Hello,

We sell parts for radio-controlled cars online and need a standard-size, water-resistant steering servo with metal gears. Most servos that come back to us have stripped gears or water inside. Plan on 50,000 a year.

At 6 V it must give 0.83 N m at stall, hold 0.28 N m for as long as asked, and turn 60 degrees in 0.25 s unloaded. Pulses of 1 to 2 ms should steer 45 degrees each way, and 0.5 to 2.5 ms should give 90 degrees each way without hitting anything. We accept up to 1.5 degrees of free play at the steering arm. A wheel jammed against a kerb for a minute must not burn it out. The receiver supplies 2 A at most.

It drops into the usual mount: a 40 x 20 mm opening, with four 4.5 mm fixing holes on 48.5 x 10 mm and the shaft 9.7 mm from the middle. There is 33 mm of room below the mounting face and 23 mm above it, arm and arm screw included. The shaft needs the standard 25-tooth, 5.9 mm spline and an M3 thread. Please include an arm with a 3 mm ball-stud hole 18.8 mm from the shaft. The lead leaves low at the shaft end, where the mount is cut away. It must reach a receiver 200 mm off and end in the three-way 2.54 mm plug, supply in the middle. With its arm the servo may weigh 70 g.

Cars run through puddles and get rinsed afterwards, so we will test to IPX4 of IEC 60529. Each servo travels by parcel. It must survive a 1 m drop in its carton, and the owner should be able to fit the arm with one cross-head screwdriver.

We understand that you have machining, presswork, casting and moulding in house or nearby, with regular suppliers for gears, powder-metal parts, profiles, heat treatment, rubber, springs and electronics.

The designer's answer:

The arm sets the load: 0.83 N m at 18.8 mm is 44 N, pulling sideways above the case. The speed is 240 degrees/s, or 40 rpm. The mount fixes a 40 x 20 mm body, so nearly everything else is a question of width.

**Folding 208 to 1 into a 20 mm width**

A brushed can motor 16 mm across and 20 mm long fits upright. It runs free at 9,200 rpm and stalls at 8 mN m and 1.8 A. With 0.3 ohm of lead, bridge and shunt in series, the stall falls to 6 / (3.33 + 0.3) = 1.65 A and 7.3 mN m. At 40 rpm on the output, a ratio of 208 asks 8,320 rpm of the motor.

Three stages would need 5.9 to 1 each. A 16 mm output wheel would then want a pinion of 2.7 mm pitch diameter, which leaves hardly any metal round a 2 mm pin. Four stages work: 10:50, 11:49, 10:35 and 12:32, with modules of 0.3, 0.3, 0.4 and 0.5. The largest wheel is 16.7 mm over its teeth, in a room about 17.4 mm wide at that height.

The centre distances are 9, 9, 9 and 11 mm. Laid out in a straight row they span 38 mm from motor to output, too much for a 40 mm body. So I fold the train. Gears 1 and 3 share a centre pin, and gear 2 turns directly above the motor. Motor and output are then 20 mm apart. The price is that gear 2 must stand over the motor pinion, so its hub becomes a hat over a hood in the gear deck, and the hood carries its pin.

At 90% a stage the train gives 7.3 mN m x 208 x 0.65 = 0.99 N m. With dry gears, at 59%, it gives 0.90. I size the gears for 0.99. Gear 3 then carries about 0.41 N m:

- Its pinion sees 0.41 / 0.003 = 137 N. Over a 3.7 mm face at module 0.5, with a form factor of 0.3, that is about 250 MPa. Kerb strikes come on top, so this last pair is case-hardened 16MnCr5.
- Its wheel sees 59 N on a 2.2 mm face at module 0.4, about 220 MPa. That is beyond what I trust free-cutting brass to carry, so it is phosphor bronze. Wheels 1 and 2 stay brass, on 42CrMo4 pinions.

Wheels and pinions are turned and hobbed separately. On gears 1 to 3 the pinion's teeth are cut down at one end and pressed into a matching star in the wheel, so torque does not depend on friction.

Each mesh has 0.06 mm of backlash. That lets the centres close by 0.06 / (2 tan 20°) = 0.08 mm before the teeth bind. I expect the moulded seats to scatter by about as much, and only the play on the pins adds to the allowance.

**The output shaft and its feedback**

The arm's mid-plane stands 9.3 mm above the middle of the upper bearing, and the two bearings are 8.25 mm apart. The last mesh pushes with 0.83 / 0.008 / cos 20° = 110 N. If both loads line up badly, the lower bearing takes 44 x 9.3 / 8.25 + 110 x 6.25 / 8.25 = 133 N and the upper 120 N. At 0.99 N m the lower figure rises to 159 N. Two MR106 ball bearings are rated 218 N static each. Plain moulded bores might carry the pressure, but their wear would let the shaft wander in its seal.

The lower bearing sits on a hollow post of the deck, inside a skirt under the output wheel. The potentiometer's shaft comes up through the post, so it reads the output itself. An acetal coupler grips its flats without play.

The output gear combines teeth, spline, skirt, a flatted pocket and a stop pin. Cutting all that from bar would take many set-ups, and a shaft pressed into a wheel adds a joint at full torque. At 50,000 a year metal injection moulding suits it, followed by tapping, case hardening and grinding of the bearing seats. The stop pin meets lugs in the cover at 95 degrees each way, 5 beyond the widest command.

**Keeping water out past four screws**

The case is a stack: cover, metal middle, board frame and base, clamped by four 2 x 30 screws from below. The gear deck sits inside, held down by the cover. An all-moulded case is the obvious alternative. I choose an aluminium middle for two reasons. It spreads the motor's heat round the whole body, and its milled ends are flat enough for a thin 0.6 mm seal cord. Cut from an extrusion, the 19 mm band needs no draft. Cover, deck, frame and base are PA6-GF30 mouldings.

Room is short at the seams. Each screw hole's edge is 1.7 mm from the case's side, and the groove and both its walls must share that. The rings at the aluminium are squeezed from 0.6 to 0.43 mm, or 28%, with an outer lip of about 0.5 mm. Between frame and base both faces are moulded and less flat, so the cord is 0.9 mm and the lip shrinks to about 0.34 mm. Sealant would save the grooves but would make every repair a cutting job.

The shaft has a ring above its upper bearing, squeezed 20%. Each screw head has its own small ring. The lead passes through a rubber wedge in the base's end wall.

**Board, stall and wiring**

The board lies in the frame, pressed up against four lugs by a foam pad on the base. An H-bridge drives the motor. A jammed wheel would otherwise keep 1.65 A in the windings, so after 2 s the controller drops to 0.55 A. That is 0.55² x 3.33 = 1.0 W, and still about 0.33 N m at the arm. Two wires go to the motor and three to the potentiometer. They lie in loops, so they can be soldered with the board lifted out.

**Building it**

Gear 1 slides under the hood from the side. Then both pins go in, and the motor and potentiometer are screwed to the deck. The deck drops into the aluminium case, followed by gear 2, the output gear and gear 3. The cover's two pegs reach 3.6 mm into the deck and the gear pins at most 2.3 mm into the cover, so the pegs find their sockets first. The deck's edge slopes at 20 degrees to lead the seal ring in. Then the stack is turned over for frame, board, grommet, base and screws. Removing the four screws opens it again. The horn is packed loose. It pushes onto the spline and one M3 cross-head screw draws it home.

**Check against the email**

- Stall torque 0.83 N m: missed at worst, with a warm motor and dry gears. With a cool motor I calculate 0.90 to 0.99, on estimated gear losses. A winding 30 K warmer has about 12% more resistance, which with dry gears leaves about 0.81. Before release the motor needs a winding of fewer turns, still stalling under 2 A. Holding current and tooth loads must then be worked out again, and the warm stall tested.
- Lasting 0.28 N m: the motor needs about 0.47 A, under the 0.55 A limit. Temperature to be tested.
- 60 degrees in 0.25 s: to be tested. I estimate 8,650 rpm with seal drag, or 0.24 s. That is only about 4% in hand, and a stiff shaft ring could use it up. The run-up from rest comes on top and must be worked out with the new winding, which will also run faster.
- Travel: met, 90 degrees each way inside stops at 95. On the same scale, 1 to 2 ms gives 45.
- Free play 1.5 degrees: missed at worst. The teeth give 0.67 degrees at the arm, and with pin play I estimate 1.1. Seats that open the centres by 0.08 mm double the teeth's share, to about 1.8 in all. They must be held to half that scatter, and the play is to be tested.
- Stripped gears: not shown. The tooth stresses above are for stall. The torque of a kerb strike must be set against the teeth's strength, then tested.
- Jam for a minute: to be tested. It rests on the controller, as the case cannot shed full stall heat.
- Supply 2 A: met, 1.65 A at stall. The controller brakes the motor before reversing it, so a reversal does not draw more.
- Mount: holes, shaft and spline met. The fit in the opening is missed at nominal: the body is 40 x 20 mm with no clearance, and the side sticker, which reaches 2.7 mm below the mounting face, adds up to 0.15 mm. The body's tolerance must run to the minus side, and the sticker must become smaller and sit higher.
- Room: met, 29.7 mm of 33 below the mounting face and 20.6 mm of 23 above it to the top of the arm's screw.
- Arm: met, 3 mm hole at 18.8 mm, one screwdriver.
- Lead and plug: met, 250 mm long for a 200 mm reach, low at the shaft end, supply in the middle.
- Mass 70 g: likely, not shown. The specification is 59.5 g with the horn. My tally piece by piece is nearer 63 g, and the weights of the lead and the board's components must still be settled, so I will weigh the first ones.
- IPX4: to be tested. The thin lip at the base, and the spot where its ring crosses from nylon to the rubber grommet, are where I would look first.
- 1 m drop: to be tested.
- 50,000 a year: the processes suit it. Not costed.

design.py (build123d, millimetres) builds the pieces and their assembly, and ends with product, the parts list, where each made piece names the folder of its shop programs. Part 1 of 2:

FILE: design.py
"""Standard-size water-resistant steering servo with metal gears: 6 V, 0.83 N m, 0.25 s for 60 degrees."""
import math

from build123d import *


# ---- Case. Its five pieces share one origin: the middle of the body, on the floor.
CASE_L, CASE_W, CASE_R = 40, 20, 1  # fits the 40 x 20 opening of a standard servo mount
BASE_TOP, FRAME_TOP, MIDDLE_TOP = 5.3, 7.2, 26.2
DRAFT = 1
FINE_DRAFT = 0.6  # in bores and on ribs
INSIDE_R = 0.4  # where the mouldings' walls meet their floors
LEAD_IN = 0.3  # at the mouths of seats and the ends of spigots
SCREW_X, SCREW_Y = 17.2, 7.2  # four case screws
SCREW_D, SCREW_L, SCREW_HEAD_D, SCREW_HEAD_H, SCREW_SEAT = 2, 30, 4, 1.6, 2.5
SCREW_HOLE, SCREW_PILOT = 2.2, 1.7
CORNERS = [(sx * SCREW_X, sy * SCREW_Y) for sx in (-1, 1) for sy in (-1, 1)]

# ---- Seals
# Each seam has an O-ring that is stretched 2.5% round the inner wall of its groove, and squeezed 28%
SEAM_CORD, SEAM_WALL, SEAM_GROOVE_W, SEAM_GROOVE_H = 0.6, 1.3, 0.76, 0.43  # on the middle case's milled ends; the wall lies so far inside the case
BASE_CORD, BASE_SEAM_WALL, BASE_GROOVE_W, BASE_GROOVE_H = 0.9, 1.48, 1.12, 0.65  # thicker between two moulded faces
SEAM_R = 1  # at the inner walls' corners
SHAFT_CORD, SHAFT_GLAND_D, SHAFT_GLAND_H = 1, 7.6, 1.2
SCREW_CORD, SCREW_GLAND_D, SCREW_GLAND_H = 0.5, 3.2, 0.38

# ---- Gear train, 208 to 1
PRESSURE_ANGLE, BACKLASH = 20, 0.06  # each stage's backlash comes off its wheel's teeth, and takes up the scatter of the moulded seats
STAGES = [(0.3, 10, 50, 0.4), (0.3, 11, 49, 0.5), (0.4, 10, 35, 0.4), (0.5, 12, 32, 0.3)]  # module, pinion, wheel, shift
PINIONS = [(module, pinion, shift) for module, pinion, wheel, shift in STAGES]  # on the motor and on gears 1, 2 and 3
WHEELS = [(module, wheel, -shift) for module, pinion, wheel, shift in STAGES]  # on gears 1, 2 and 3 and on the output
CENTRES = [module * (pinion + wheel) / 2 for module, pinion, wheel, shift in STAGES]
FACES = [1, 1.3, 2.2, 3.7]  # the wheels' widths
OUTPUT_X = 9.7
CENTRE_X = OUTPUT_X - CENTRES[3]
MOTOR_X = CENTRE_X - CENTRES[0]
END_FLOAT, MOULDED_FLOAT, OUTPUT_FLOAT = 0.05, 0.15, 0.1
WHEEL_GAP = 0.35  # more than two neighbours can float toward each other
WHEEL_1_Z = 27.5
WHEEL_2_Z = WHEEL_1_Z + FACES[0] + WHEEL_GAP
PINION_3_Z = WHEEL_2_Z + FACES[1] + WHEEL_GAP
OUTPUT_Z = PINION_3_Z
WHEEL_3_Z = OUTPUT_Z + FACES[3] + WHEEL_GAP
GEAR_3_TOP = WHEEL_3_Z + FACES[2]
HAT_D, HAT_BORE, HAT_ROOF = 9, 7, 2  # gear 2 stands over the deck's hood like a hat
HAT_H = WHEEL_3_Z - WHEEL_GAP - WHEEL_2_Z
PINION_2_Z = WHEEL_2_Z + HAT_H - HAT_ROOF
PINION_L = [2.2, PINION_3_Z - END_FLOAT - WHEEL_1_Z, GEAR_3_TOP + 0.2 - PINION_2_Z, GEAR_3_TOP - PINION_3_Z]
SPIGOT_D = [None, 3.7, 4.5, 6.4]  # the pinions' teeth are cut down to this and key into their wheels
SPIGOT_L = [None, FACES[0], HAT_ROOF, FACES[2]]
PRESS, LIGHT_PRESS, BEARING_PRESS, KEY_ROOT_PLAY = 0.03, 0.02, 0.01, 0.1
SLIP = 0.01  # of the bearings on their journal and post, and of the centre pin in its bushes
PIN_D, GEAR_BORE, CENTRE_PIN_L, IDLER_PIN_L = 2, 2.02, 13.8, 9.8  # needle rollers to DIN 5402, up to 0.01 under size; the gears run greased on them
BUSH_D, BUSH_L, BUSH_EDGE = 3.6, 2.3, 0.15  # the pin's bushes are knurled
SLEEVE_D, SLEEVE_L, SLEEVE_PLAY = 3, PINION_L[3], 0.02  # the hardened pinion of gear 3 runs on a brass sleeve, bonded in so that its bore keeps its size
SLEEVE_HEAD_D, SLEEVE_SINK_D, SLEEVE_EDGE = 3.6, 4, 0.1  # its head stops in a countersink
DECK_BUSH_Z = WHEEL_1_Z - END_FLOAT - BUSH_L
COVER_BUSH_Z = GEAR_3_TOP + 2 * END_FLOAT
IDLER_PIN_Z = 29.6

# ---- Output gear
SPLINE_TEETH, SPLINE_D, SPLINE_ROOT, SPLINE_L, SHAFT_TOP = 25, 5.9, 5.3, 3.9, 46.3  # 25T standard servo spline
HUB_D, SKIRT_D = 7, 12.4  # over and under the wheel
BEARING = (6, 10, 3)  # two MR106: bore, outside, width; rated 218 N static, they take at most 133 N below and 120 N above at 0.83 N m
LOWER_BEARING_Z, UPPER_BEARING_Z = WHEEL_2_Z, GEAR_3_TOP + WHEEL_GAP
LOWER_BEARING_TOP = LOWER_BEARING_Z + BEARING[2]
JOURNAL_D = BEARING[0] - SLIP
HUB_TOP = UPPER_BEARING_Z - OUTPUT_FLOAT
RELIEF_D, RELIEF_H = 8.8, 0.2  # clears the lower bearing's inner ring and shield
HORN_THREAD, HORN_THREAD_L, HORN_DRILL_L = 3, 6.8, 7.7  # M3
HORN_SCREW_L, HORN_HEAD_D, HORN_HEAD_H, HORN_HEAD_R = 6, 5.2, 2.4, 0.4
STOP_PIN_D, STOP_PIN_H, STOP_PIN_R = 2.4, 2.3, 5.8  # moulded on the wheel's face
TRAVEL, STEERED = 95, 90  # degrees each way: to the stops, and for pulses of 0.5 to 2.5 ms

# ---- Potentiometer coupler: a thin acetal sleeve that springs over the blade, on a head that is pressed into the output gear
COUPLER_Z, COUPLER_H, COUPLER_HEAD_H = LOWER_BEARING_TOP + RELIEF_H, 4.3, 1.2
COUPLER_WALL, COUPLER_HEAD, COUPLER_MOUTH = 0.7, 0.85, 0.4  # how far sleeve, head and lead-in lie outside the blade
COUPLER_GRIP = 0.03  # across the flats and the diameter: it goes on with about 25 N and has no play
GATE_ROOM_D, GATE_ROOM_H = 2, 0.6  # in the output gear, over the gate in the middle of the head, whose vestige stands 0.5 at most

# ---- Gear cover
TAB_Z, TAB_H, TAB_L, TAB_W, TAB_R, TAB_ROOT_R = 29.7, 3.5, 55.2, 18.4, 0.6, 0.25
MOUNT_L, MOUNT_W, MOUNT_D, MOUNT_SLOT = 48.5, 10, 4.5, 2.3  # standard servo mount
TAB_RIB_W, TAB_RIB_H, TAB_RIB_L = 1.7, 0.8, 4.3
BAND_TOP, BAND_LEDGE = 28.9, 0.08  # the seam round the cover, where its mould parts
SHOULDER_Z, SHOULDER_END_Z, SHOULDER_FLAT, SHOULDER_R = 38.4, 37.8, (-11.5, 13.5), 0.4
SLOPE_FOOT = 37.5  # the tier's and the platform's slopes start under the shoulder
TIER_Z, TIER_TOP, TIER_FOOT = 40, (-9.6, 17.5, 17.3), (-12.3, 18.9, 19)  # from x, to x, width
PLATFORM_Z, PLATFORM_TOP, PLATFORM_FOOT = 40.4, (-15.5, 1.8, 11.3), (-17.5, 2.4, 13.8)
GROOVES, GROOVE_X, GROOVE_PITCH, GROOVE_W, GROOVE_DEPTH, GROOVE_Y = 5, -3.1, 4, 2.2, 0.3, 6.5
BOSS_TOP, BOSS_D, BOSS_FOOT_D, BOSS_STEP, SHAFT_HOLE = 42, 9.1, 12.6, 0.15, 6.2
LABEL_X, LABEL_L, LABEL_W, LABEL_RECESS = -6.85, 15.8, 9.4, 0.15
FILM, STICKER_D, STICKER_Z = 0.1, 10, 32
COVER_WALL, ROOM_Z, TIER_ROOM_Z, PLATFORM_ROOM_Z = 1.2, 36.7, 38.8, 39
TIER_ROOM, PLATFORM_ROOM = (-9.4, 16.7, 15.4), (-15, 0.6, 9.8)
CORNER_POST_D, PILOT_TOP = 3.6, 36.2
BEARING_BOSS_D, BUSH_BOSS_D, PIN_BOSS_D = 12.2, 5.8, 4.2
LUG_FRONT, LUG_BACK, LUG_IN, LUG_OUT = 0.3, 4, 4.6, 9.5  # the two stops, from the pin's middle and from the shaft
LUG_CORE_AT, LUG_CORE_D = 7.7, 2  # cored against sink marks
DECK_RIB_X, DECK_RIB_Y, DECK_RIB_W = 4.6, 7.8, 1.8
DOWEL_D, DOWEL_L, DOWEL_NOSE = 1.5, 3.6, 1  # two pegs locate the cover on the deck; they enter before the gears' pins do
DOWEL_CRUSH = 0.08  # three flats in each socket lie so much inside the peg's diameter, and crush to fit
DOWELS = [(3.6, side * 7.2) for side in (-1, 1)]

# ---- Gear deck
DECK_T, MOTOR_PLAY, PILOT_PLAY = 1, 0.05, 0.1  # round the motor's boss, and a side in the middle case
DECK_TOP = MIDDLE_TOP + DECK_T
HOOD_D, HOOD_BORE, HOOD_ROOM_Z, HOOD_CLEAR = 6.5, 4.3, 28.9, 0.2
POST_D, POST_FLOOR = 7, 2  # the post carries the lower bearing; the plate is thicker under it
POT_Z = DECK_TOP - POST_FLOOR
WALL = 1
LIP_H = 1.2
RING_LEAD, RING_LEAD_R = 20, 0.2  # the slope of the plate's edge above the seam's groove, in degrees, and the radius at both its ends
GATE_POST_AT, GATE_POST_D = (-0.3, 5.5), 2  # the sprue's root stays on, and ends free in the electronics pocket

# ---- Motor and potentiometer
MOTOR_D, MOTOR_L, MOTOR_Z, MOTOR_BORE = 16, 20, 24.4, 16.2
MOTOR_CAP_D, MOTOR_CAP_L, MOTOR_CAP_PLAY = 15.4, 2, 0.2
MOTOR_BOSS_D, MOTOR_BOSS_H, MOTOR_SHAFT_D, MOTOR_SHAFT_L = 5, 1, 1.5, 4.3
MOTOR_SCREW_Y, MOTOR_SCREW_D, MOTOR_SCREW_L, MOTOR_THREAD_L = 5.5, 1.6, 5, 3
MOTOR_TAG_Y, MOTOR_TAG_H, MOTOR_PINION_BORE = 5.5, 1.8, 1.45
POT_D, POT_H, POT_EAR_T, POT_SHAFT_D, POT_BLADE_W, POT_BLADE_L = 13, 6, 0.8, 3, 1.5, 3
POT_EAR, POT_SCREW_D, POT_SCREW_L = (-6.9, -4.8), 2, 5
POT_SCREW_AT = (OUTPUT_X + POT_EAR[0], POT_EAR[1])
POT_TAG_X, POT_TAG_PITCH, POT_TAG_H, POT_CUP_H = 2, 2.5, 2, 2.5

# ---- Middle case
MIDDLE_CHAMFER = 0.7
MIDDLE_WALL, MOTOR_WALL, EAR_X, WEB_X, PORT_W, PORT_WALL = 1.4, 1.2, -14.5, -4.6, 2.4, 1.1
PROFILE_R = 0.4
NOTCH_W, NOTCH_H = 7, 2.2  # clears the deck's centre boss

# ---- Board frame, board and base
BOARD_X0, BOARD_X1, BOARD_W, BOARD_T, BOARD_NOTCH, BOARD_PLAY = -1.2, 18, 16, 1, (15, 5), 0.1
FRAME_LUG_X, FRAME_LUG_L, FRAME_LUG_IN, FRAME_LUG_H = (2.5, 11.5), 2.5, 7.3, 1.2
BASE_DRAFT, BASE_EDGE_R, RECESS_H, RECESS_L = 3.5, 0.6, 0.8, 5
BASE_WALL, BASE_FLOOR, BASE_POST_D, BASE_NECK_D, COUNTERBORE_D = 1.4, 1.2, 5.8, 4, 4.2
SPIGOT_H, BASE_SPIGOT_D = 0.8, 1.4  # two pegs locate the base on the frame
PEG_X, PEG_Y = -2.9, 7
PAD_X, PAD_L, PAD_W, PAD_T, PAD_SQUEEZE = 8, 3.6, 12, 1.5, 0.45

# ---- Lead, grommet and plug
CORE_D = 1.2
LEAD_Z = 3.6  # where the lead leaves the case
GROMMET_W, GROMMET_FLANGE, GROMMET_NOSE = 6.6, 0.9, 3
GROMMET_WEDGE = 12  # degrees a flank: the neck enters its notch freely and is squeezed as the base closes
GROMMET_SQUEEZE, GROMMET_BORE, GROMMET_PITCH = 0.12, 1, 1.8  # the notch squeezes its neck by this share; each bore grips one core
GROMMET_H = 2 * (BASE_TOP - LEAD_Z)
GROMMET_MOUTH = GROMMET_W + GROMMET_H * math.tan(math.radians(GROMMET_WEDGE))
PLUG_L, PLUG_W, PLUG_H, PLUG_PITCH = 14, 7.9, 2.7, 2.54  # three-pin receiver plug
PLUG_AT = (62, -51)
# The 250 lead's middle line: x, y, z, then its heading, climb and roll in degrees
LEAD_WAY = [(31.5, 1.5, 4.6, 12, 8, -30), (42.5, 2.4, 5.8, 5, 3, -14), (53, 3.3, 6, 3, 1, -12), (63, 3.6, 5.9, 0, -3, -18), (72.5, 3, 4.5, -12, -10, -22),
            (88, -2, 2.2, -22, -8, -15), (107, -13, 0.6, -90, 0, 0), (99, -20, 0.6, 180, 0, 0), (75, -20, 0.6, 180, 0, 0), (67, -28, 0.6, -90, 0, 0),
            (75, -35, 0.6, 0, 0, 0), (99, -35, 0.6, 0, 0, 0), (107, -43, 0.6, -90, 0, 0), (99, -51, 0.6, 180, 0, 0)]
WIRE_D, LEAD_PAD_X, LEAD_PAD_PITCH, MOTOR_PAD_X = 0.8, 14.3, 2.2, 0.3
POT_PAD_X, POT_PAD_Y, POT_PAD_PITCH = 12, -5.4, 1.6
LOOP_Y, LOOP_R = 5, 2.5  # the potentiometer's and the motor's wires lie in loops, so that they are soldered with the board lifted out

HORN_AT = (9.3, -26.4)
HORN_HUB_D, HORN_HUB_H, HORN_ARM_T, HORN_REACH, HORN_TIP_R = 12, 7.3, 3.8, 18.8, 4.3
HORN_HOLE, HORN_HOLE_EDGE, HORN_PAD_D, HORN_PAD_H = 3, 0.15, 5.2, 0.1
HORN_RIB_W, HORN_RIB_END, HORN_RIB_R, HORN_GUSSET, HORN_EDGE_R = 1.8, 14.6, 0.45, 1.2, 0.3
HORN_SOCKET_H, HORN_WEB, HORN_COUNTERBORE, HORN_SCREW_HOLE = 3.8, 1.6, 6.2, 3.2
HORN_PRESS = 0.02  # on the spline's diameters: pushed on by hand, drawn home by the screw
EJECTOR_D, EJECTOR_DEPTH = 1.3, 0.05

ON_FLOOR = (Align.CENTER, Align.CENTER, Align.MIN)
CUT = Mode.SUBTRACT


def slope(degrees):
    return math.tan(math.radians(degrees))


def polar(radius, degrees):
    return radius * math.cos(math.radians(degrees)), radius * math.sin(math.radians(degrees))


def drawn(sketch, z0, z1, draft=0):
    """The sketch drawn out from z0 up or down to z1, narrowing by the draft."""
    if draft < 0:
        with BuildSketch() as wide:
            offset(sketch, abs(z1 - z0) * slope(-draft))
        return drawn(wide.sketch, z1, z0, -draft)
    with BuildPart() as body:
        with BuildSketch(Plane.XY.offset(z0)):
            add(sketch)
        extrude(amount=abs(z1 - z0), taper=draft)
        if z1 < z0:
            mirror(about=Plane.XY.offset(z0), mode=Mode.REPLACE)
    return body.part


def pocket(sketch, z0, z1, draft):
    """A moulded room, open at z0 and rounded where it ends at z1."""
    with BuildPart() as room:
        add(drawn(sketch, z0, z1, draft))
        fillet(room.faces().sort_by(Axis.Z)[-1 if z1 > z0 else 0].edges(), INSIDE_R)
    return room.part


def rounded(length, width, radius, at=(0, 0)):
    with BuildSketch() as outline:
        with Locations(tuple(at)):
            RectangleRounded(length, width, radius)
    return outline.sketch


def span(x0, x1, width, radius):
    return rounded(x1 - x0, width, radius, ((x0 + x1) / 2, 0))


def inset(by, radius):
    """The case's outline, set in all round."""
    return rounded(CASE_L - 2 * by, CASE_W - 2 * by, radius)


def post(at, d, z0, z1, draft=FINE_DRAFT):
    """A round boss or core pin, d across at z0, narrowing toward z1."""
    with BuildPart() as body:
        with Locations(at):
            add(turned([(0, z0), (d / 2, z0), (d / 2 - abs(z1 - z0) * slope(draft), z1), (0, z1)]))
    return body.part


def seat(at, d, z0, z1):
    """A straight hole from z0 to z1, with a lead-in at z0."""
    way = math.copysign(1, z1 - z0)
    with BuildPart() as hole:
        with Locations(at):
            add(turned([(0, z0), (d / 2 + LEAD_IN, z0), (d / 2, z0 + way * LEAD_IN), (d / 2, z1), (0, z1)]))
    return hole.part


def turned(profile):
    """A round body from its half section of (radius, z) corners."""
    with BuildPart() as body:
        with BuildSketch(Plane.XZ):
            Polygon(*profile, align=None)
        revolve(axis=Axis.Z)
    return body.part


def tip_d(module, teeth, shift):
    return module * (teeth + 2 + 2 * shift)


def root_d(module, teeth, shift):
    return module * (teeth - 2.5 + 2 * shift)


def involute_outline(module, teeth, shift, backlash=0, root=None, tip=None):
    """Spur teeth, the first on +x; root and tip replace the usual diameters."""
    alpha = math.radians(PRESSURE_ANGLE)
    base = module * teeth / 2 * math.cos(alpha)
    foot, top = (root or root_d(module, teeth, shift)) / 2, (tip or tip_d(module, teeth, shift)) / 2

    def half(radius):
        roll = math.acos(min(base / radius, 1))
        at_pitch = (math.pi / 2 + 2 * shift * math.tan(alpha) - backlash / module) / teeth
        return math.degrees(at_pitch + math.tan(alpha) - alpha - math.tan(roll) + roll)

    start, pitch = max(base, foot), 360 / teeth
    flank = [start, (start + top) / 2, top]
    with BuildLine() as tooth:
        for side in (-1, 1):
            ThreePointArc(*[polar(r, side * half(r)) for r in flank])
            if start > foot:
                Line(*[polar(r, side * half(start)) for r in (foot, start)])
        ThreePointArc(*[polar(top, side * half(top)) for side in (-1, 0, 1)])
        ThreePointArc(*[polar(foot, angle) for angle in (half(start), pitch / 2, pitch - half(start))])
    with BuildSketch() as outline:
        make_face([edge.rotate(Axis.Z, k * pitch) for k in range(teeth) for edge in tooth.edges()])
    return outline.sketch


def key_outline(gear):
    """The star in the wheel of gear 1, 2 or 3 that its pinion's cut-down teeth are pressed into."""
    return involute_outline(*PINIONS[gear], root=root_d(*PINIONS[gear]) + KEY_ROOT_PLAY, tip=SPIGOT_D[gear] - PRESS)


def spline_outline(press=0):
    pitch = 360 / SPLINE_TEETH
    tooth = [(SPLINE_ROOT, -0.4), (SPLINE_D, -0.1), (SPLINE_D, 0.1), (SPLINE_ROOT, 0.4)]  # diameter, share of a pitch
    with BuildSketch() as outline:
        Polygon(*[polar((d - press) / 2, (k + share) * pitch) for k in range(SPLINE_TEETH) for d, share in tooth], align=None)
    return outline.sketch


def seam_outline(out=0, wall=SEAM_WALL):
    """The wall that a seam's ring lies round, or a line so far outside it."""
    return inset(wall - out, SEAM_R + out)


def seam_groove(width=SEAM_GROOVE_W, wall=SEAM_WALL):
    with BuildSketch() as band:
        add(seam_outline(width, wall))
        add(seam_outline(0, wall), mode=CUT)
    return band.sketch


def corner_fields(radius):
    """The case's four corners, as far in as a circle of this radius round each screw."""
    with BuildSketch() as fields:
        for x, y in CORNERS:
            with Locations(tuple(v + math.copysign(CORNER_POST_D - radius, v) for v in (x, y))):
                RectangleRounded(2 * CORNER_POST_D, 2 * CORNER_POST_D, radius)
    return fields.sketch


def frustum(foot, top, z):
    """A raised field of the cover, with flat slopes from SLOPE_FOOT up to z."""
    with BuildPart() as body:
        for (x0, x1, width), height in ((foot, SLOPE_FOOT), (top, z)):
            with BuildSketch(Plane.XY.offset(height)):
                with Locations(((x0 + x1) / 2, 0)):
                    Rectangle(x1 - x0, width)
        loft(ruled=True)
    return body.part


def mounting_tab():
    """The tab at +x, with its two slotted holes and its rib."""
    top, root = TAB_Z + TAB_H, CASE_L / 2 - COVER_WALL / 2
    holes = [(MOUNT_L / 2, side * MOUNT_W / 2) for side in (-1, 1)]
    with BuildPart() as tab:
        add(drawn(span(0, TAB_L / 2, TAB_W, TAB_R), TAB_Z, top, DRAFT))
        for x, y in holes:
            add(post((x, y), MOUNT_D + 2 * TAB_H * slope(DRAFT), top, TAB_Z, DRAFT), mode=CUT)
            add(drawn(rounded(TAB_L - MOUNT_L, MOUNT_SLOT, 0.2, (TAB_L / 2, y)), top, TAB_Z, DRAFT), mode=CUT)
        fillet(tab.faces().sort_by(Axis.Z)[-1].edges(), 0.15)
        with BuildSketch(mode=Mode.PRIVATE) as rib:
            with Locations((CASE_L / 2, 0)):
                SlotOverall(2 * TAB_RIB_L, TAB_RIB_W)
        add(drawn(rib.sketch, top, top + TAB_RIB_H, 3 * DRAFT))
        fillet(tab.faces().sort_by(Axis.Z)[-1].edges(), 0.3)
        # The blend into the end wall
        wall_x = CASE_L / 2 - BAND_LEDGE - (top + TAB_ROOT_R - BAND_TOP) * slope(DRAFT)
        with BuildSketch(Plane.XZ):
            with BuildLine():
                ends = (wall_x, top + TAB_ROOT_R), (wall_x + TAB_ROOT_R, top)
                TangentArc(*reversed(ends), tangent=(-1, 0))
                Polyline(ends[0], (root, top + TAB_ROOT_R), (root, top), ends[1])
            make_face()
        extrude(amount=CASE_W / 2 - CASE_R, both=True)
        # Under the tab the band runs on without its ledge
        with Locations((0, 0, BAND_TOP)):
            Box(CASE_L, CASE_W - 2 * CASE_R, TAB_Z - BAND_TOP, align=ON_FLOOR)
        split(bisect_by=Plane.YZ.offset(root))
    return tab.part


def cover_skin():
    with BuildPart() as skin:
        # Walls, and the shoulder that falls toward both ends
        add(drawn(inset(BAND_LEDGE, CASE_R - BAND_LEDGE), BAND_TOP, SHOULDER_Z + 1, DRAFT))
        with BuildSketch(Plane.XZ):
            with BuildLine():
                ends = [(side * CASE_L / 2, SHOULDER_END_Z) for side in (-1, 1)]
                flat = [(x, SHOULDER_Z) for x in SHOULDER_FLAT]
                Line(*flat)
                TangentArc(flat[0], ends[0], tangent=(-1, 0))
                TangentArc(flat[1], ends[1], tangent=(1, 0))
                Polyline(ends[0], (-CASE_L / 2, BOSS_TOP), (CASE_L / 2, BOSS_TOP), ends[1])
            make_face()
        extrude(amount=CASE_W, both=True, mode=CUT)
        rim = [e for e in skin.edges() if e.bounding_box().min.Z > SLOPE_FOOT and (e.bounding_box().size.Y < CASE_W / 2 or abs(e.center().X) > SCREW_X)]
        fillet(rim, SHOULDER_R)
        add(drawn(inset(0, CASE_R), BAND_TOP, MIDDLE_TOP, FINE_DRAFT))
        # Upper tier with five grooves over each edge
        add(frustum(TIER_FOOT, TIER_TOP, TIER_Z))
        lean = (TIER_FOOT[2] - TIER_TOP[2]) / 2 / (TIER_Z - SLOPE_FOOT)
        edge = TIER_TOP[2] / 2 - GROOVE_DEPTH
        section = [(GROOVE_Y, TIER_Z), (GROOVE_Y + 0.05, TIER_Z - GROOVE_DEPTH), (edge + lean * GROOVE_DEPTH, TIER_Z - GROOVE_DEPTH),
                   (edge + lean * (TIER_Z - SHOULDER_Z), SHOULDER_Z), (CASE_W / 2, SHOULDER_Z), (CASE_W / 2, TIER_Z)]
        for k in range(GROOVES):
            with BuildSketch(Plane.YZ.offset(GROOVE_X + k * GROOVE_PITCH)):
                Polygon(*section, align=None)
                mirror(about=Plane.YZ)
            extrude(amount=GROOVE_W / 2, both=True, mode=CUT)
        # Label platform and shaft boss
        add(frustum(PLATFORM_FOOT, PLATFORM_TOP, PLATFORM_Z))
        add(drawn(rounded(LABEL_L + 0.3, LABEL_W + 0.3, 0.5, (LABEL_X, 0)), PLATFORM_Z, PLATFORM_Z - LABEL_RECESS), mode=CUT)
        with Locations((OUTPUT_X, 0)):
            add(turned([(0, TIER_Z), (BOSS_FOOT_D / 2, TIER_Z), (BOSS_FOOT_D / 2, TIER_Z + BOSS_STEP), (BOSS_D / 2, BOSS_TOP), (0, BOSS_TOP)]))
        fillet(skin.faces().sort_by(Axis.Z)[-1].edges(), SHOULDER_R)
        with PolarLocations(0, 2):
            add(mounting_tab())
    return skin.part


def cover_room():
    """The gear room: what the cover's core forms."""
    bearing_top = UPPER_BEARING_Z + BEARING[2]
    pinion_2_top = PINION_2_Z + PINION_L[2] + MOULDED_FLOAT
    with BuildPart() as room:
        add(pocket(seam_outline(SEAM_WALL - COVER_WALL), MIDDLE_TOP, ROOM_Z, FINE_DRAFT))
        add(pocket(span(*TIER_ROOM, 1), ROOM_Z, TIER_ROOM_Z, 5 * DRAFT))
        add(pocket(span(*PLATFORM_ROOM, 1), ROOM_Z, PLATFORM_ROOM_Z, 5 * DRAFT))
        # The upper seam's groove. Its inner wall is a foot outside each screw, which holds the ring out, and between them the deck's edge
        with BuildSketch(mode=Mode.PRIVATE) as feet:
            add(corner_fields(SCREW_HOLE / 2 - PILOT_PLAY))
            add(rounded(2 * SCREW_X + SCREW_HOLE, 2 * SCREW_Y + SCREW_HOLE, SCREW_HOLE / 2), mode=CUT)
        add(drawn(feet.sketch, MIDDLE_TOP, DECK_TOP), mode=CUT)
        add(drawn(seam_groove(), MIDDLE_TOP, MIDDLE_TOP + SEAM_GROOVE_H))
        # Corner posts, which also hold the deck down
        reach = 2 * CORNER_POST_D
        for x, y in CORNERS:
            middle = [v + math.copysign(reach - CORNER_POST_D, v) / 2 for v in (x, y)]
            add(drawn(rounded(reach, reach, CORNER_POST_D / 2, middle), DECK_TOP, TIER_ROOM_Z, -FINE_DRAFT), mode=CUT)
            add(post((x, y), SCREW_PILOT, DECK_TOP, PILOT_TOP))
        # Bosses for the bearing, the centre pin's bush and gear 2's pin
        add(post((OUTPUT_X, 0), BEARING_BOSS_D, PLATFORM_ROOM_Z, UPPER_BEARING_Z, DRAFT), mode=CUT)
        add(post((CENTRE_X, 0), BUSH_BOSS_D, PLATFORM_ROOM_Z, COVER_BUSH_Z + BUSH_EDGE, DRAFT), mode=CUT)
        add(post((MOTOR_X, 0), PIN_BOSS_D, PLATFORM_ROOM_Z, pinion_2_top, DRAFT), mode=CUT)
        for side in (-1, 1):
            # A lug that cradles the stop pin, and a rib that holds the deck down beside the output's post
            lug = rounded(LUG_OUT - LUG_IN, LUG_BACK - LUG_FRONT, 0.3, ((LUG_OUT + LUG_IN) / 2, side * (LUG_BACK + LUG_FRONT) / 2))
            with Locations(Location((OUTPUT_X, 0), side * TRAVEL)):
                add(drawn(lug, WHEEL_3_Z, PLATFORM_ROOM_Z, -FINE_DRAFT), mode=CUT)
                add(post((LUG_CORE_AT, side * (LUG_BACK + LUG_FRONT) / 2), LUG_CORE_D, WHEEL_3_Z, UPPER_BEARING_Z, DRAFT))
                add(post((STOP_PIN_R, 0), STOP_PIN_D, UPPER_BEARING_Z, WHEEL_3_Z, -FINE_DRAFT))
            rib = rounded(DECK_RIB_W, CASE_W / 2 - DECK_RIB_Y, 0.3, (DECK_RIB_X, side * (CASE_W / 2 + DECK_RIB_Y) / 2))
            add(drawn(rib, DECK_TOP, TIER_ROOM_Z, -FINE_DRAFT), mode=CUT)
        # Each rib has a round nose, which carries a dowel
        for x, y in DOWELS:
            nose_d, reach = DOWEL_D + 0.1, CASE_W / 2 - abs(y)
            with BuildSketch(mode=Mode.PRIVATE) as nose:
                SlotCenterPoint((x, y + math.copysign(reach, y)), (x, y), nose_d)
            add(drawn(nose.sketch, DECK_TOP, TIER_ROOM_Z, -FINE_DRAFT), mode=CUT)
        # The upper bearing passes between the lugs
        add(post((OUTPUT_X, 0), BEARING[1] + 0.25, WHEEL_3_Z, UPPER_BEARING_Z))
        # Seats
        add(post((OUTPUT_X, 0), BEARING[1] - PRESS, UPPER_BEARING_Z, bearing_top, 0))
        add(post((OUTPUT_X, 0), BEARING[1] + 0.4, UPPER_BEARING_Z, UPPER_BEARING_Z + LEAD_IN, 35))
        add(post((OUTPUT_X, 0), SHAFT_GLAND_D, bearing_top, bearing_top + SHAFT_GLAND_H, 0))
        add(post((OUTPUT_X, 0), SHAFT_HOLE, bearing_top, BOSS_TOP, 0))
        add(seat((CENTRE_X, 0), BUSH_D - PRESS, COVER_BUSH_Z + BUSH_EDGE, COVER_BUSH_Z + BUSH_L))
        add(seat((MOTOR_X, 0), GEAR_BORE, pinion_2_top, IDLER_PIN_Z + IDLER_PIN_L + MOULDED_FLOAT))
    return room.part


def make_gear_cover():
    with BuildPart() as cover:
        add(cover_skin())
        add(cover_room(), mode=CUT)
        r, tip = DOWEL_D / 2, DECK_TOP - DOWEL_L
        with Locations(*DOWELS):
            add(turned([(0, DECK_TOP), (r, DECK_TOP), (r, tip + DOWEL_NOSE), (r - LEAD_IN, tip), (0, tip)]))
    return cover.part


def hood_room():
    """The motor pinion's room, and the window through which wheel 1 reaches it. Both open downward."""
    window_x = CENTRE_X - tip_d(*WHEELS[0]) / 2 - HOOD_CLEAR
    with BuildPart() as room:
        add(post((MOTOR_X, 0), HOOD_D + 0.6, MOTOR_Z, HOOD_ROOM_Z, 3 * DRAFT))
        add(drawn(span(window_x - 0.1, CENTRE_X, 2 * HOOD_D, 0.5), MOTOR_Z, HOOD_ROOM_Z, DRAFT), mode=Mode.INTERSECT)
        add(post((MOTOR_X, 0), HOOD_BORE, MOTOR_Z, HOOD_ROOM_Z))
    return room.part


def make_gear_deck():
    motor, centre, output = (MOTOR_X, 0), (CENTRE_X, 0), (OUTPUT_X, 0)
    motor_screws = [(MOTOR_X, side * MOTOR_SCREW_Y) for side in (-1, 1)]
    pot_screw = POT_SCREW_AT
    hood_top, boss_top, ear_top = PINION_2_Z - END_FLOAT, DECK_TOP + 0.15, POT_Z - POT_H + POT_EAR_T
    with BuildPart() as deck:
        # The plate's edge leads the upper seam's ring in and backs it; its corners give way to the screws and the cover's feet
        add(drawn(seam_outline(), MIDDLE_TOP, MIDDLE_TOP + SEAM_GROOVE_H, DRAFT))
        extrude(deck.faces().sort_by(Axis.Z)[-1], amount=DECK_T - SEAM_GROOVE_H, taper=RING_LEAD)
        fillet([edge for level in deck.edges().filter_by(Plane.XY).group_by(Axis.Z)[1:] for edge in level], RING_LEAD_R)
        add(drawn(corner_fields(SCREW_HOLE / 2), MIDDLE_TOP, DECK_TOP), mode=CUT)
        # Hood over the motor pinion; it carries gear 2's pin
        add(post(motor, HOOD_D, DECK_TOP, hood_top))
        add(post(centre, BUSH_BOSS_D, DECK_TOP, boss_top))
        # Post for the lower bearing; its shoulder has a flat that clears wheel 1
        add(split(post(output, POST_D, DECK_TOP, LOWER_BEARING_Z), Plane.YZ.offset(CENTRE_X + tip_d(*WHEELS[0]) / 2 + HOOD_CLEAR), mode=Mode.PRIVATE))
        r, top = JOURNAL_D / 2, LOWER_BEARING_TOP
        with Locations(output):
            add(turned([(0, LOWER_BEARING_Z), (r, LOWER_BEARING_Z), (r, top - LEAD_IN), (r - LEAD_IN, top), (0, top)]))
        # Motor seat, which pilots in the middle case's bore
        seat_d = MOTOR_BORE - 2 * PILOT_PLAY
        add(post(motor, seat_d, MIDDLE_TOP, MOTOR_Z, DRAFT))
        add(post(motor, seat_d - 2 * WALL, MOTOR_Z, MIDDLE_TOP, DRAFT), mode=CUT)
        add(post(motor, MOTOR_BOSS_D + 2 * WALL, MIDDLE_TOP, MOTOR_Z, DRAFT))
        add(drawn(span(MOTOR_X, CENTRE_X, BUSH_BOSS_D - 1, 0.3), MIDDLE_TOP, MOTOR_Z, DRAFT))
        add(drawn(rounded(3.8, seat_d - WALL - 0.4, 0.3, motor), MIDDLE_TOP, MOTOR_Z, DRAFT))
        add(post(centre, BUSH_BOSS_D, MIDDLE_TOP, MOTOR_Z, DRAFT))
        # Potentiometer's cup and screw boss
        add(post(output, POT_D + 0.2 + 2 * WALL, MIDDLE_TOP, POT_Z - POT_CUP_H, DRAFT))
        add(post(pot_screw, 2 * POT_SCREW_D, MIDDLE_TOP, ear_top))
        add(post(output, POT_D + 0.1, POT_Z, ear_top, -FINE_DRAFT), mode=CUT)
        # Gate post, as long as the screw boss, so that the sprue is clipped clear of the piece
        add(post(GATE_POST_AT, GATE_POST_D, MIDDLE_TOP, ear_top, DRAFT))
        # Lips that pilot in the electronics pocket; each ends in the socket for one of the cover's dowels
        lip_out = CASE_W / 2 - MIDDLE_WALL - PILOT_PLAY
        for x, y in DOWELS:
            lip = rounded(POT_D - 4, WALL, 0.3, (OUTPUT_X - 0.5, math.copysign(lip_out - WALL / 2, y)))
            socket = rounded(DOWEL_D + 2 * WALL, 2 * (lip_out - abs(y)), 0.3, (x, y))
            for outline in (lip, socket):
                add(drawn(outline, MIDDLE_TOP, MIDDLE_TOP - LIP_H, DRAFT))
            with BuildSketch(mode=Mode.PRIVATE) as hole:
                with Locations((x, y)):
                    Circle((DOWEL_D + DOWEL_CRUSH) / 2)
                    RegularPolygon((DOWEL_D - DOWEL_CRUSH) / 2, 3, major_radius=False, mode=Mode.INTERSECT)
            add(drawn(hole.sketch, DECK_TOP - DOWEL_L - LEAD_IN, DECK_TOP), mode=CUT)
            add(post((x, y), DOWEL_D + 2 * LEAD_IN, DECK_TOP, DECK_TOP - 2 * LEAD_IN, 45), mode=CUT)
        # Holes
        add(post(motor, MOTOR_BOSS_D + MOTOR_PLAY, MOTOR_Z, MOTOR_Z + MOTOR_BOSS_H + 0.3, 0), mode=CUT)
        add(hood_room(), mode=CUT)
        add(seat(motor, PIN_D - LIGHT_PRESS, hood_top, IDLER_PIN_Z), mode=CUT)
        add(seat(centre, BUSH_D - PRESS, boss_top, DECK_BUSH_Z), mode=CUT)
        add(post(output, POT_SHAFT_D + 0.35, LOWER_BEARING_TOP, POT_Z), mode=CUT)
        add(post(pot_screw, SCREW_PILOT, ear_top, MIDDLE_TOP), mode=CUT)
        for at in motor_screws:
            add(post(at, MOTOR_SCREW_D + 0.3, DECK_TOP, MOTOR_Z), mode=CUT)
    return deck.part


def middle_section():
    """The extrusion: a bore for the motor, a pocket for the electronics and four screw channels."""
    inner_x, inner_y = CASE_L / 2 - MIDDLE_WALL, CASE_W / 2 - MIDDLE_WALL
    bore_r, web_r = MOTOR_BORE / 2, MOTOR_BORE / 2 + MOTOR_WALL
    on_circle = lambda radius, x: (x, math.sqrt(radius ** 2 - (x - MOTOR_X) ** 2))
    ear, web = on_circle(bore_r, EAR_X), on_circle(web_r, WEB_X)
    port_x, port_y = SCREW_X - PORT_W / 2, SCREW_Y - PORT_W / 2
    with BuildSketch() as voids:
        with BuildLine():
            # The motor's bore opens into the two screw channels at its end
            RadiusArc(ear, (MOTOR_X + bore_r, 0), bore_r)
            Polyline(ear, (-port_x, ear[1] - PORT_WALL / 2), (-port_x, inner_y), (-inner_x, inner_y), (-inner_x, 0))
            mirror(about=Plane.XZ)
        make_face()
        with BuildLine():
            # The pocket, with a leg beside each screw channel
            RadiusArc(web, (MOTOR_X + web_r, 0), web_r)
            Polyline(web, (WEB_X, inner_y), (port_x - PORT_WALL, inner_y), (port_x - PORT_WALL, port_y + 0.5), (port_x, port_y + 0.5),
                     (port_x, inner_y), (inner_x, inner_y), (inner_x, port_y), (port_x + 1, port_y), (port_x + 1, port_y - PORT_WALL),
                     (inner_x, port_y - PORT_WALL), (inner_x, 0))
            mirror(about=Plane.XZ)
        make_face()
        fillet([v for v in voids.vertices() if abs(v.Y) > 1], PROFILE_R)
    with BuildSketch() as section:
        Rectangle(CASE_L, CASE_W)
        chamfer(section.vertices(), MIDDLE_CHAMFER)
        fillet(section.vertices(), PROFILE_R)
        add(voids.sketch, mode=CUT)
    return section.sketch


def make_middle_case():
    with BuildPart() as case:
        add(drawn(middle_section(), FRAME_TOP, MIDDLE_TOP))
        with Locations((CENTRE_X, 0, MIDDLE_TOP - NOTCH_H)):
            Box(NOTCH_W, NOTCH_W, NOTCH_H, align=ON_FLOOR, mode=CUT)
        with Locations((MOTOR_X, 0, MIDDLE_TOP - 1)):
            Cone(MOTOR_BORE / 2 + LEAD_IN - 1, MOTOR_BORE / 2 + LEAD_IN, 1, align=ON_FLOOR, mode=CUT)
    return case.part


def board_outline(play=0):
    x, y = BOARD_NOTCH
    half = [(BOARD_X0 - play, BOARD_W / 2 + play), (x + play, BOARD_W / 2 + play), (x + play, y + play), (BOARD_X1 + play, y + play)]
    with BuildSketch() as outline:
        Polygon(*[(px, -py) for px, py in half], *reversed(half), align=None)
        fillet(outline.vertices(), 1)
    return outline.sketch


def motor_opening():
    """The frame's hole for the motor, stepped down round its end cap."""
    step_z = MOTOR_Z - MOTOR_L + MOTOR_CAP_L - MOTOR_CAP_PLAY
    with BuildPart() as hole:
        add(post((MOTOR_X, 0), MOTOR_BORE, FRAME_TOP, step_z))
        add(post((MOTOR_X, 0), MOTOR_CAP_D + 0.3, step_z, BASE_TOP))
    return hole.part


def make_board_frame():
    ledge = BASE_TOP + BOARD_T
    with BuildPart() as frame:
        add(drawn(inset(0, CASE_R), FRAME_TOP, BASE_TOP, FINE_DRAFT))
        add(drawn(seam_groove(), FRAME_TOP, FRAME_TOP - SEAM_GROOVE_H), mode=CUT)
        add(drawn(seam_groove(BASE_GROOVE_W, BASE_SEAM_WALL), BASE_TOP, BASE_TOP + BASE_GROOVE_H), mode=CUT)
        add(drawn(board_outline(BOARD_PLAY), BASE_TOP, FRAME_TOP), mode=CUT)
        add(motor_opening(), mode=CUT)
        # Four lugs: the board bears under them, and they pilot in the middle case
        lug_out = CASE_W / 2 - MIDDLE_WALL - PILOT_PLAY
        for x in FRAME_LUG_X:
            for side in (-1, 1):
                lug = rounded(FRAME_LUG_L, lug_out - FRAME_LUG_IN, 0.3, (x, side * (lug_out + FRAME_LUG_IN) / 2))
                add(drawn(lug, ledge, FRAME_TOP + FRAME_LUG_H, DRAFT))
        for at in CORNERS:
            add(post(at, SCREW_HOLE, BASE_TOP, FRAME_TOP, 0), mode=CUT)
        for side in (-1, 1):
            add(post((PEG_X, side * PEG_Y), BASE_SPIGOT_D + 0.1, BASE_TOP, FRAME_TOP, 0), mode=CUT)
    return frame.part


def base_skin():
    with BuildPart() as skin:
        add(drawn(inset(0, CASE_R), BASE_TOP, RECESS_H, BASE_DRAFT))
        fillet(skin.faces().sort_by(Axis.Z)[0].edges().filter_by(GeomType.CIRCLE)[0], 0.3)
        # The sole is a cross: the four corners stand back round the screw heads
        sole_z = RECESS_H + 0.5
        back = (BASE_TOP - sole_z) * slope(BASE_DRAFT)
        with BuildPart(mode=Mode.PRIVATE) as sole:
            add(drawn(inset(back, CASE_R - back), sole_z, 0, BASE_DRAFT))
            fillet(sole.faces().sort_by(Axis.Z)[0].edges(), BASE_EDGE_R)
            for x, y in CORNERS:
                corner = (math.copysign(CASE_L / 2, x), math.copysign(CASE_W / 2, y))
                add(drawn(rounded(2 * RECESS_L + 0.4, 2 * RECESS_L + 0.4, 2.4, corner), 0, sole_z, 15), mode=CUT)
        add(sole.part)
    return skin.part


def base_room():
    """The inside of the base, less its four corner posts."""
    with BuildPart() as room:
        add(pocket(inset(BASE_WALL, CASE_R), BASE_TOP, BASE_FLOOR, BASE_DRAFT))
        for x, y in CORNERS:
            middle = [v + math.copysign(BASE_POST_D / 2, v) for v in (x, y)]
            for d, top in ((BASE_POST_D, SCREW_SEAT + SCREW_GLAND_H + WALL), (BASE_NECK_D, BASE_TOP)):
                add(drawn(rounded(BASE_POST_D + d, BASE_POST_D + d, d / 2, middle), top, 0, -DRAFT), mode=CUT)
    return room.part


def grommet_notch():
    with BuildPart() as notch:
        with BuildSketch(Plane.YZ.offset(CASE_L / 2)):
            with Locations((0, LEAD_Z)):
                Trapezoid(GROMMET_MOUTH, GROMMET_H, 90 - GROMMET_WEDGE, rotation=180)
        extrude(amount=2 * BASE_WALL, both=True)
    return notch.part


def make_base():
    pad_z = BASE_TOP - PAD_T + PAD_SQUEEZE
    with BuildPart() as base:
        add(base_skin())
        add(base_room(), mode=CUT)
        add(grommet_notch(), mode=CUT)
        for side in (-1, 1):
            # Ribs under the board's pad, and pegs for the frame
            add(drawn(rounded(WALL, PAD_W, 0.3, (PAD_X + side * (PAD_L - WALL) / 2, 0)), BASE_FLOOR, pad_z, FINE_DRAFT))
            add(drawn(rounded(BASE_SPIGOT_D + 0.4, 3, 0.6, (PEG_X, side * (PEG_Y + 0.6))), BASE_FLOOR, BASE_TOP, FINE_DRAFT))
            add(post((PEG_X, side * PEG_Y), BASE_SPIGOT_D, BASE_TOP, BASE_TOP + SPIGOT_H, 3 * DRAFT))
        for at in CORNERS:
            add(post(at, COUNTERBORE_D, RECESS_H, SCREW_SEAT), mode=CUT)
            add(post(at, SCREW_GLAND_D, SCREW_SEAT, SCREW_SEAT + SCREW_GLAND_H, 0), mode=CUT)
            add(post(at, SCREW_HOLE + 0.05, SCREW_SEAT, BASE_TOP), mode=CUT)
    return base.part


def make_horn():
    """Lies socket up; the arm points to -x."""
    hub_r, tip, rib_z = HORN_HUB_D / 2, (-HORN_REACH, 0), HORN_HUB_H - HORN_EDGE_R
    root_r = hub_r - 0.03  # the arm's flanks run out into the hub
    lean = math.degrees(math.acos((root_r - HORN_TIP_R) / HORN_REACH))
    at_hub = [Vector(polar(root_r, 180 + side * lean)) for side in (1, -1)]
    at_tip = [Vector(polar(HORN_TIP_R, 180 + side * lean)) + tip for side in (1, -1)]
    with BuildPart() as arm:
        with BuildSketch():
            with BuildLine():
                ThreePointArc(at_hub[0], (root_r, 0), at_hub[1])
                Line(at_hub[1], at_tip[1])
                ThreePointArc(at_tip[1], (-HORN_REACH - HORN_TIP_R, 0), at_tip[0])
                Line(at_tip[0], at_hub[0])
            make_face()
        extrude(amount=rib_z, taper=FINE_DRAFT)
        fillet(arm.faces().sort_by(Axis.Z)[0].edges(), HORN_EDGE_R)
        # Cut down to its thickness, leaving a conical gusset round the hub
        gusset_r, far = hub_r + HORN_GUSSET, 2 * HORN_REACH
        add(turned([(gusset_r - HORN_HUB_H + HORN_ARM_T, HORN_HUB_H), (gusset_r, HORN_ARM_T), (far, HORN_ARM_T), (far, HORN_HUB_H)]), mode=CUT)
        fillet([e for e in arm.edges() if abs(e.center().Z - HORN_ARM_T) < 1e-4 and e.bounding_box().min.X < -HORN_RIB_END], HORN_EDGE_R)
    with BuildPart() as rib:
        with BuildSketch(Plane.XZ):
            Polygon((-HORN_RIB_END, HORN_ARM_T), (-HORN_RIB_END, HORN_ARM_T - 1), (0.6 - hub_r, HORN_ARM_T - 1), (0.6 - hub_r, rib_z), align=None)
        extrude(amount=HORN_RIB_W / 2, both=True)
        fillet(rib.edges().sort_by(SortBy.LENGTH)[-2:], HORN_RIB_R)
    with BuildPart() as horn:
        add(post((0, 0), HORN_HUB_D, 0, HORN_HUB_H))
        fillet(horn.edges().filter_by(GeomType.CIRCLE), HORN_EDGE_R)
        add(arm.part)
        add(rib.part)
        add(post(tip, HORN_PAD_D, HORN_ARM_T, HORN_ARM_T + HORN_PAD_H, 45))
        add(post(tip, HORN_HOLE + 0.08, HORN_ARM_T + HORN_PAD_H, 0), mode=CUT)
        add(post(tip, HORN_HOLE + 2 * HORN_HOLE_EDGE, HORN_ARM_T + HORN_PAD_H, HORN_ARM_T - HORN_HOLE_EDGE, 45), mode=CUT)
        # 25T socket with its lead-in, web and room for the screw's head
        floor = HORN_HUB_H - HORN_SOCKET_H
        add(drawn(spline_outline(HORN_PRESS), floor, HORN_HUB_H), mode=CUT)
        add(post((0, 0), SPLINE_D + 0.1, HORN_HUB_H, HORN_HUB_H - 2 * LEAD_IN, 45), mode=CUT)
        add(post((0, 0), HORN_COUNTERBORE, 0, floor - HORN_WEB, DRAFT), mode=CUT)
        add(post((0, 0), HORN_SCREW_HOLE, 0, floor, 0), mode=CUT)
        for angle in (60, 180, 300):
            add(post(polar(4.4, angle), EJECTOR_D, HORN_HUB_H, HORN_HUB_H - EJECTOR_DEPTH, 0), mode=CUT)
        for at in ((-HORN_REACH - 3.4, 0), (-HORN_RIB_END + 0.6, 2.4), (-HORN_RIB_END + 0.6, -2.4)):
            add(post(at, EJECTOR_D, HORN_ARM_T, HORN_ARM_T - EJECTOR_DEPTH, 0), mode=CUT)
    return horn.part

def flatted(*sections):
    """A body with the outline of the potentiometer's blade. Each section is (how far it lies outside the blade, z)."""
    ends = sections[0][1], sections[-1][1]
    with BuildPart() as body:
        add(turned([(0, ends[0]), *[(POT_SHAFT_D / 2 + out, z) for out, z in sections], (0, ends[1])]))
        with BuildSketch(Plane.YZ):
            flank = [(POT_BLADE_W / 2 + out, z) for out, z in sections]
            Polygon(*flank, *[(-y, z) for y, z in reversed(flank)], align=None)
        extrude(amount=POT_SHAFT_D, both=True, mode=Mode.INTERSECT)
    return body.part


def coupler_pocket():
    """In the output gear, whose origin lies under its wheel. It grips the coupler's head and leaves its sleeve and its gate free."""
    mouth, top, tight = COUPLER_Z - OUTPUT_Z, COUPLER_Z - OUTPUT_Z + COUPLER_H, COUPLER_HEAD - PRESS / 2
    wide = tight + (COUPLER_H - COUPLER_HEAD_H) * slope(DRAFT)
    with BuildPart() as room:
        add(flatted((wide + LEAD_IN, mouth), (wide, mouth + LEAD_IN), (tight, top - COUPLER_HEAD_H), (tight, top)))
        add(post((0, 0), GATE_ROOM_D, top, top + GATE_ROOM_H, 5 * DRAFT))
    return room.part


def make_output_gear():
    top, shoulder = SHAFT_TOP - OUTPUT_Z, HUB_TOP - OUTPUT_Z
    skirt, recess = LOWER_BEARING_Z - OUTPUT_Z, LOWER_BEARING_TOP - OUTPUT_Z
    with BuildPart() as gear:
        add(drawn(involute_outline(*WHEELS[3], BACKLASH), 0, FACES[3]))
        journal_r, spline_z = JOURNAL_D / 2, top - SPLINE_L
        add(post((0, 0), SKIRT_D, 0, skirt))
        add(post((0, 0), HUB_D, FACES[3], shoulder))
        add(post((STOP_PIN_R, 0), STOP_PIN_D, FACES[3], FACES[3] + STOP_PIN_H))
        add(turned([(0, shoulder), (journal_r, shoulder), (journal_r, spline_z - 0.2), (journal_r - 0.2, spline_z), (0, spline_z)]))
        with BuildPart(mode=Mode.PRIVATE) as spline:
            add(drawn(spline_outline(), spline_z, top))
            add(turned([(SPLINE_ROOT / 2 - 0.1, top), (journal_r, top - 0.7), (journal_r, top)]), mode=CUT)
        add(spline.part)
        # Lower bearing's seat and the pocket for the potentiometer's coupler
        add(seat((0, 0), BEARING[1] - BEARING_PRESS, skirt, recess), mode=CUT)
        add(post((0, 0), RELIEF_D, recess, recess + RELIEF_H, 0), mode=CUT)
        add(coupler_pocket(), mode=CUT)
        add(post((0, 0), HORN_THREAD, top, top - HORN_THREAD_L, 0), mode=CUT)
        add(post((0, 0), HORN_THREAD - 0.5, top, top - HORN_DRILL_L, 0), mode=CUT)
    return gear.part


def make_potentiometer_coupler():
    """Stands on its mouth."""
    root = COUPLER_H - COUPLER_HEAD_H
    with BuildPart() as coupler:
        add(flatted((COUPLER_WALL - root * slope(FINE_DRAFT), 0), (COUPLER_WALL, root)))
        add(flatted((COUPLER_HEAD, root), (COUPLER_HEAD, COUPLER_H - LEAD_IN), (COUPLER_HEAD - LEAD_IN, COUPLER_H)))
        add(flatted((COUPLER_MOUTH, 0), (-COUPLER_GRIP / 2, COUPLER_MOUTH), (-COUPLER_GRIP / 2, root)), mode=CUT)
    return coupler.part


def make_motor_pinion():
    with BuildPart() as pinion:
        add(drawn(involute_outline(*PINIONS[0]), 0, PINION_L[0]))
        Hole(MOTOR_PINION_BORE / 2)
    return pinion.part


def pinion(gear, bore=GEAR_BORE):
    """The pinion of gear 1, 2 or 3, standing on its spigot."""
    with BuildPart() as body:
        add(drawn(involute_outline(*PINIONS[gear]), SPIGOT_L[gear], PINION_L[gear]))
        add(drawn(involute_outline(*PINIONS[gear], tip=SPIGOT_D[gear]), 0, SPIGOT_L[gear]))
        Hole(bore / 2)
    return body.part


def make_pinion_1():
    return pinion(1)


def make_pinion_2():
    return pinion(2)


def make_pinion_3():
    with BuildPart() as body:
        add(pinion(3, SLEEVE_D))
        Cone(SLEEVE_SINK_D / 2, 0, SLEEVE_SINK_D / 2, align=ON_FLOOR, mode=CUT)
    return body.part


def make_wheel_1():
    with BuildPart() as wheel:
        add(drawn(involute_outline(*WHEELS[0], BACKLASH), 0, FACES[0]))
        add(drawn(key_outline(1), 0, FACES[0]), mode=CUT)
    return wheel.part


def make_wheel_2():
    with BuildPart() as wheel:
        add(drawn(involute_outline(*WHEELS[1], BACKLASH), 0, FACES[1]))
        Cylinder(HAT_D / 2, HAT_H, align=ON_FLOOR)
        Cylinder(HAT_BORE / 2, HAT_H - HAT_ROOF, align=ON_FLOOR, mode=CUT)
        add(drawn(key_outline(2), 0, HAT_H), mode=CUT)
    return wheel.part


def make_wheel_3():
    with BuildPart() as wheel:
        add(drawn(involute_outline(*WHEELS[2], BACKLASH), 0, FACES[2]))
        add(drawn(key_outline(3), 0, FACES[2]), mode=CUT)
    return wheel.part


def bush(outside, bore, mouth):
    """Standing on z = 0. outside: its (diameter, z) corners; mouth: the chamfer at both ends of the bore."""
    r, length = bore / 2, outside[-1][1]
    return turned([(r + mouth, 0), *[(d / 2, z) for d, z in outside], (r + mouth, length), (r, length - mouth), (r, mouth)])


def pin_bush_outside():
    end = BUSH_D - 2 * BUSH_EDGE
    return [(end, 0), (BUSH_D, BUSH_EDGE), (BUSH_D, BUSH_L - BUSH_EDGE), (end, BUSH_L)]


def gear_sleeve_outside():
    shank = SLEEVE_D - SLEEVE_PLAY
    cone = [(d, SLEEVE_L - (SLEEVE_SINK_D - d) / 2) for d in (shank, SLEEVE_HEAD_D)]
    return [(shank - 2 * BUSH_EDGE, 0), (shank, BUSH_EDGE), *cone, (SLEEVE_HEAD_D, SLEEVE_L)]


def make_pin_bush():
    return bush(pin_bush_outside(), PIN_D + SLIP, LEAD_IN)


def make_gear_sleeve():
    return bush(gear_sleeve_outside(), GEAR_BORE, SLEEVE_EDGE)


def make_lead_grommet():
    """The origin lies on the lead, in the plane of the case's end at the seam."""
    lean, half = slope(BASE_DRAFT), GROMMET_H / 2
    with BuildPart() as grommet:
        with BuildSketch(Plane.YZ.offset(-BASE_WALL - GROMMET_FLANGE)):
            Rectangle(GROMMET_W, GROMMET_H)
        extrude(amount=BASE_WALL + 2 * GROMMET_FLANGE)
        # The neck: a wedge, larger all round than the notch under the frame
        with BuildSketch(Plane.YZ.offset(-BASE_WALL - lean * GROMMET_H)):
            top, height = (size / (1 - GROMMET_SQUEEZE) for size in (GROMMET_MOUTH, GROMMET_H))
            Trapezoid(top, height, 90 - GROMMET_WEDGE, rotation=180)
        extrude(amount=BASE_WALL + lean * GROMMET_H)
        # Flanges, which lead the base's leaning wall in and lie against both its faces
        with BuildSketch(Plane.XZ):
            for x0, x1 in ((-BASE_WALL - GROMMET_FLANGE - lean * GROMMET_H, -BASE_WALL), (GROMMET_FLANGE, 0)):
                foot = x1 - lean * GROMMET_H
                Polygon((x0, half), (x0, -half), (foot + math.copysign(LEAD_IN, x0), -half), (foot + lean * LEAD_IN, LEAD_IN - half), (x1, half), align=None)
        extrude(amount=GROMMET_W / 2 + GROMMET_FLANGE, both=True)
        with BuildSketch(Plane.YZ.offset(GROMMET_FLANGE)):
            RectangleRounded(GROMMET_W, GROMMET_H, 1)
        extrude(amount=GROMMET_NOSE - GROMMET_FLANGE, taper=8)
        with BuildSketch(Plane.YZ):
            with GridLocations(GROMMET_PITCH, 0, 3, 1):
                Circle(GROMMET_BORE / 2)
        extrude(amount=2 * GROMMET_NOSE, both=True, mode=CUT)
    return grommet.part


def make_control_board():
    return drawn(board_outline(), 0, BOARD_T)


def make_board_pad():
    return drawn(rounded(PAD_L, PAD_W, 0.5), 0, PAD_T)


def make_top_label():
    return drawn(rounded(LABEL_L, LABEL_W, 0.5), 0, FILM)


def make_side_sticker():
    return post((0, 0), STICKER_D, 0, FILM, 0)


# ---- Bought parts
def make_motor_can():
    """The front face lies on z = 0."""
    r, boss_r, bore_r, cap_z = MOTOR_D / 2, MOTOR_BOSS_D / 2, MOTOR_SHAFT_D / 2 + 0.02, MOTOR_CAP_L - MOTOR_L
    with BuildPart() as can:
        add(turned([(bore_r, MOTOR_BOSS_H), (boss_r - 0.2, MOTOR_BOSS_H), (boss_r, MOTOR_BOSS_H - 0.2), (boss_r, 0), (r - 0.5, 0), (r, -0.5),
                    (r, cap_z), (MOTOR_CAP_D / 2, cap_z), (MOTOR_CAP_D / 2, -MOTOR_L), (boss_r, -MOTOR_L), (boss_r, -MOTOR_L - MOTOR_BOSS_H),
                    (0, -MOTOR_L - MOTOR_BOSS_H), (0, -MOTOR_L), (bore_r, -MOTOR_L)]))
        # Room for the armature, between the magnets
        add(post((0, 0), MOTOR_D - 5, -MOTOR_THREAD_L - 0.5, cap_z, 0), mode=CUT)
        for side in (-1, 1):
            add(post((0, side * MOTOR_SCREW_Y), MOTOR_SCREW_D, 0, -MOTOR_THREAD_L, 0), mode=CUT)
            with Locations((0, side * MOTOR_TAG_Y, -MOTOR_L - MOTOR_TAG_H)):
                Box(0.3, 1.5, MOTOR_TAG_H, align=ON_FLOOR)
    return can.part


def make_motor_rotor():
    r, iron_r, end = MOTOR_SHAFT_D / 2, MOTOR_D / 2 - 2.8, END_FLOAT - MOTOR_L
    return turned([(0, MOTOR_SHAFT_L), (r - 0.15, MOTOR_SHAFT_L), (r, MOTOR_SHAFT_L - 0.15), (r, -3.6), (iron_r - 1.5, -3.6), (iron_r, -5.5), (iron_r, -13),
                   (iron_r - 1.5, -15), (1.6, -15), (1.6, -17.9), (r, -17.9), (r, end), (0, end)])


def make_potentiometer_body():
    """The front face lies on z = 0; an ear at the back takes the screw."""
    with BuildPart() as body:
        add(post((0, 0), POT_D, 0, -POT_H, 0))
        with BuildSketch(Plane.XY.offset(-POT_H)):
            SlotCenterPoint(Vector(POT_EAR) / 2, POT_EAR, 4)
        extrude(amount=POT_EAR_T)
        with Locations((POT_TAG_X, 0, -POT_H - POT_TAG_H)):
            with GridLocations(0, POT_TAG_PITCH, 1, 3):
                Box(0.3, 1.2, POT_TAG_H, align=ON_FLOOR)
        add(post(POT_EAR, POT_SCREW_D + 0.2, 0, -POT_H, 0), mode=CUT)
        add(post((0, 0), POT_SHAFT_D + 0.04, 0, -POT_H + 1.5, 0), mode=CUT)
        add(post((0, 0), POT_D - 3, -POT_H + 2.6, -POT_H + 1.5, 0), mode=CUT)
    return body.part
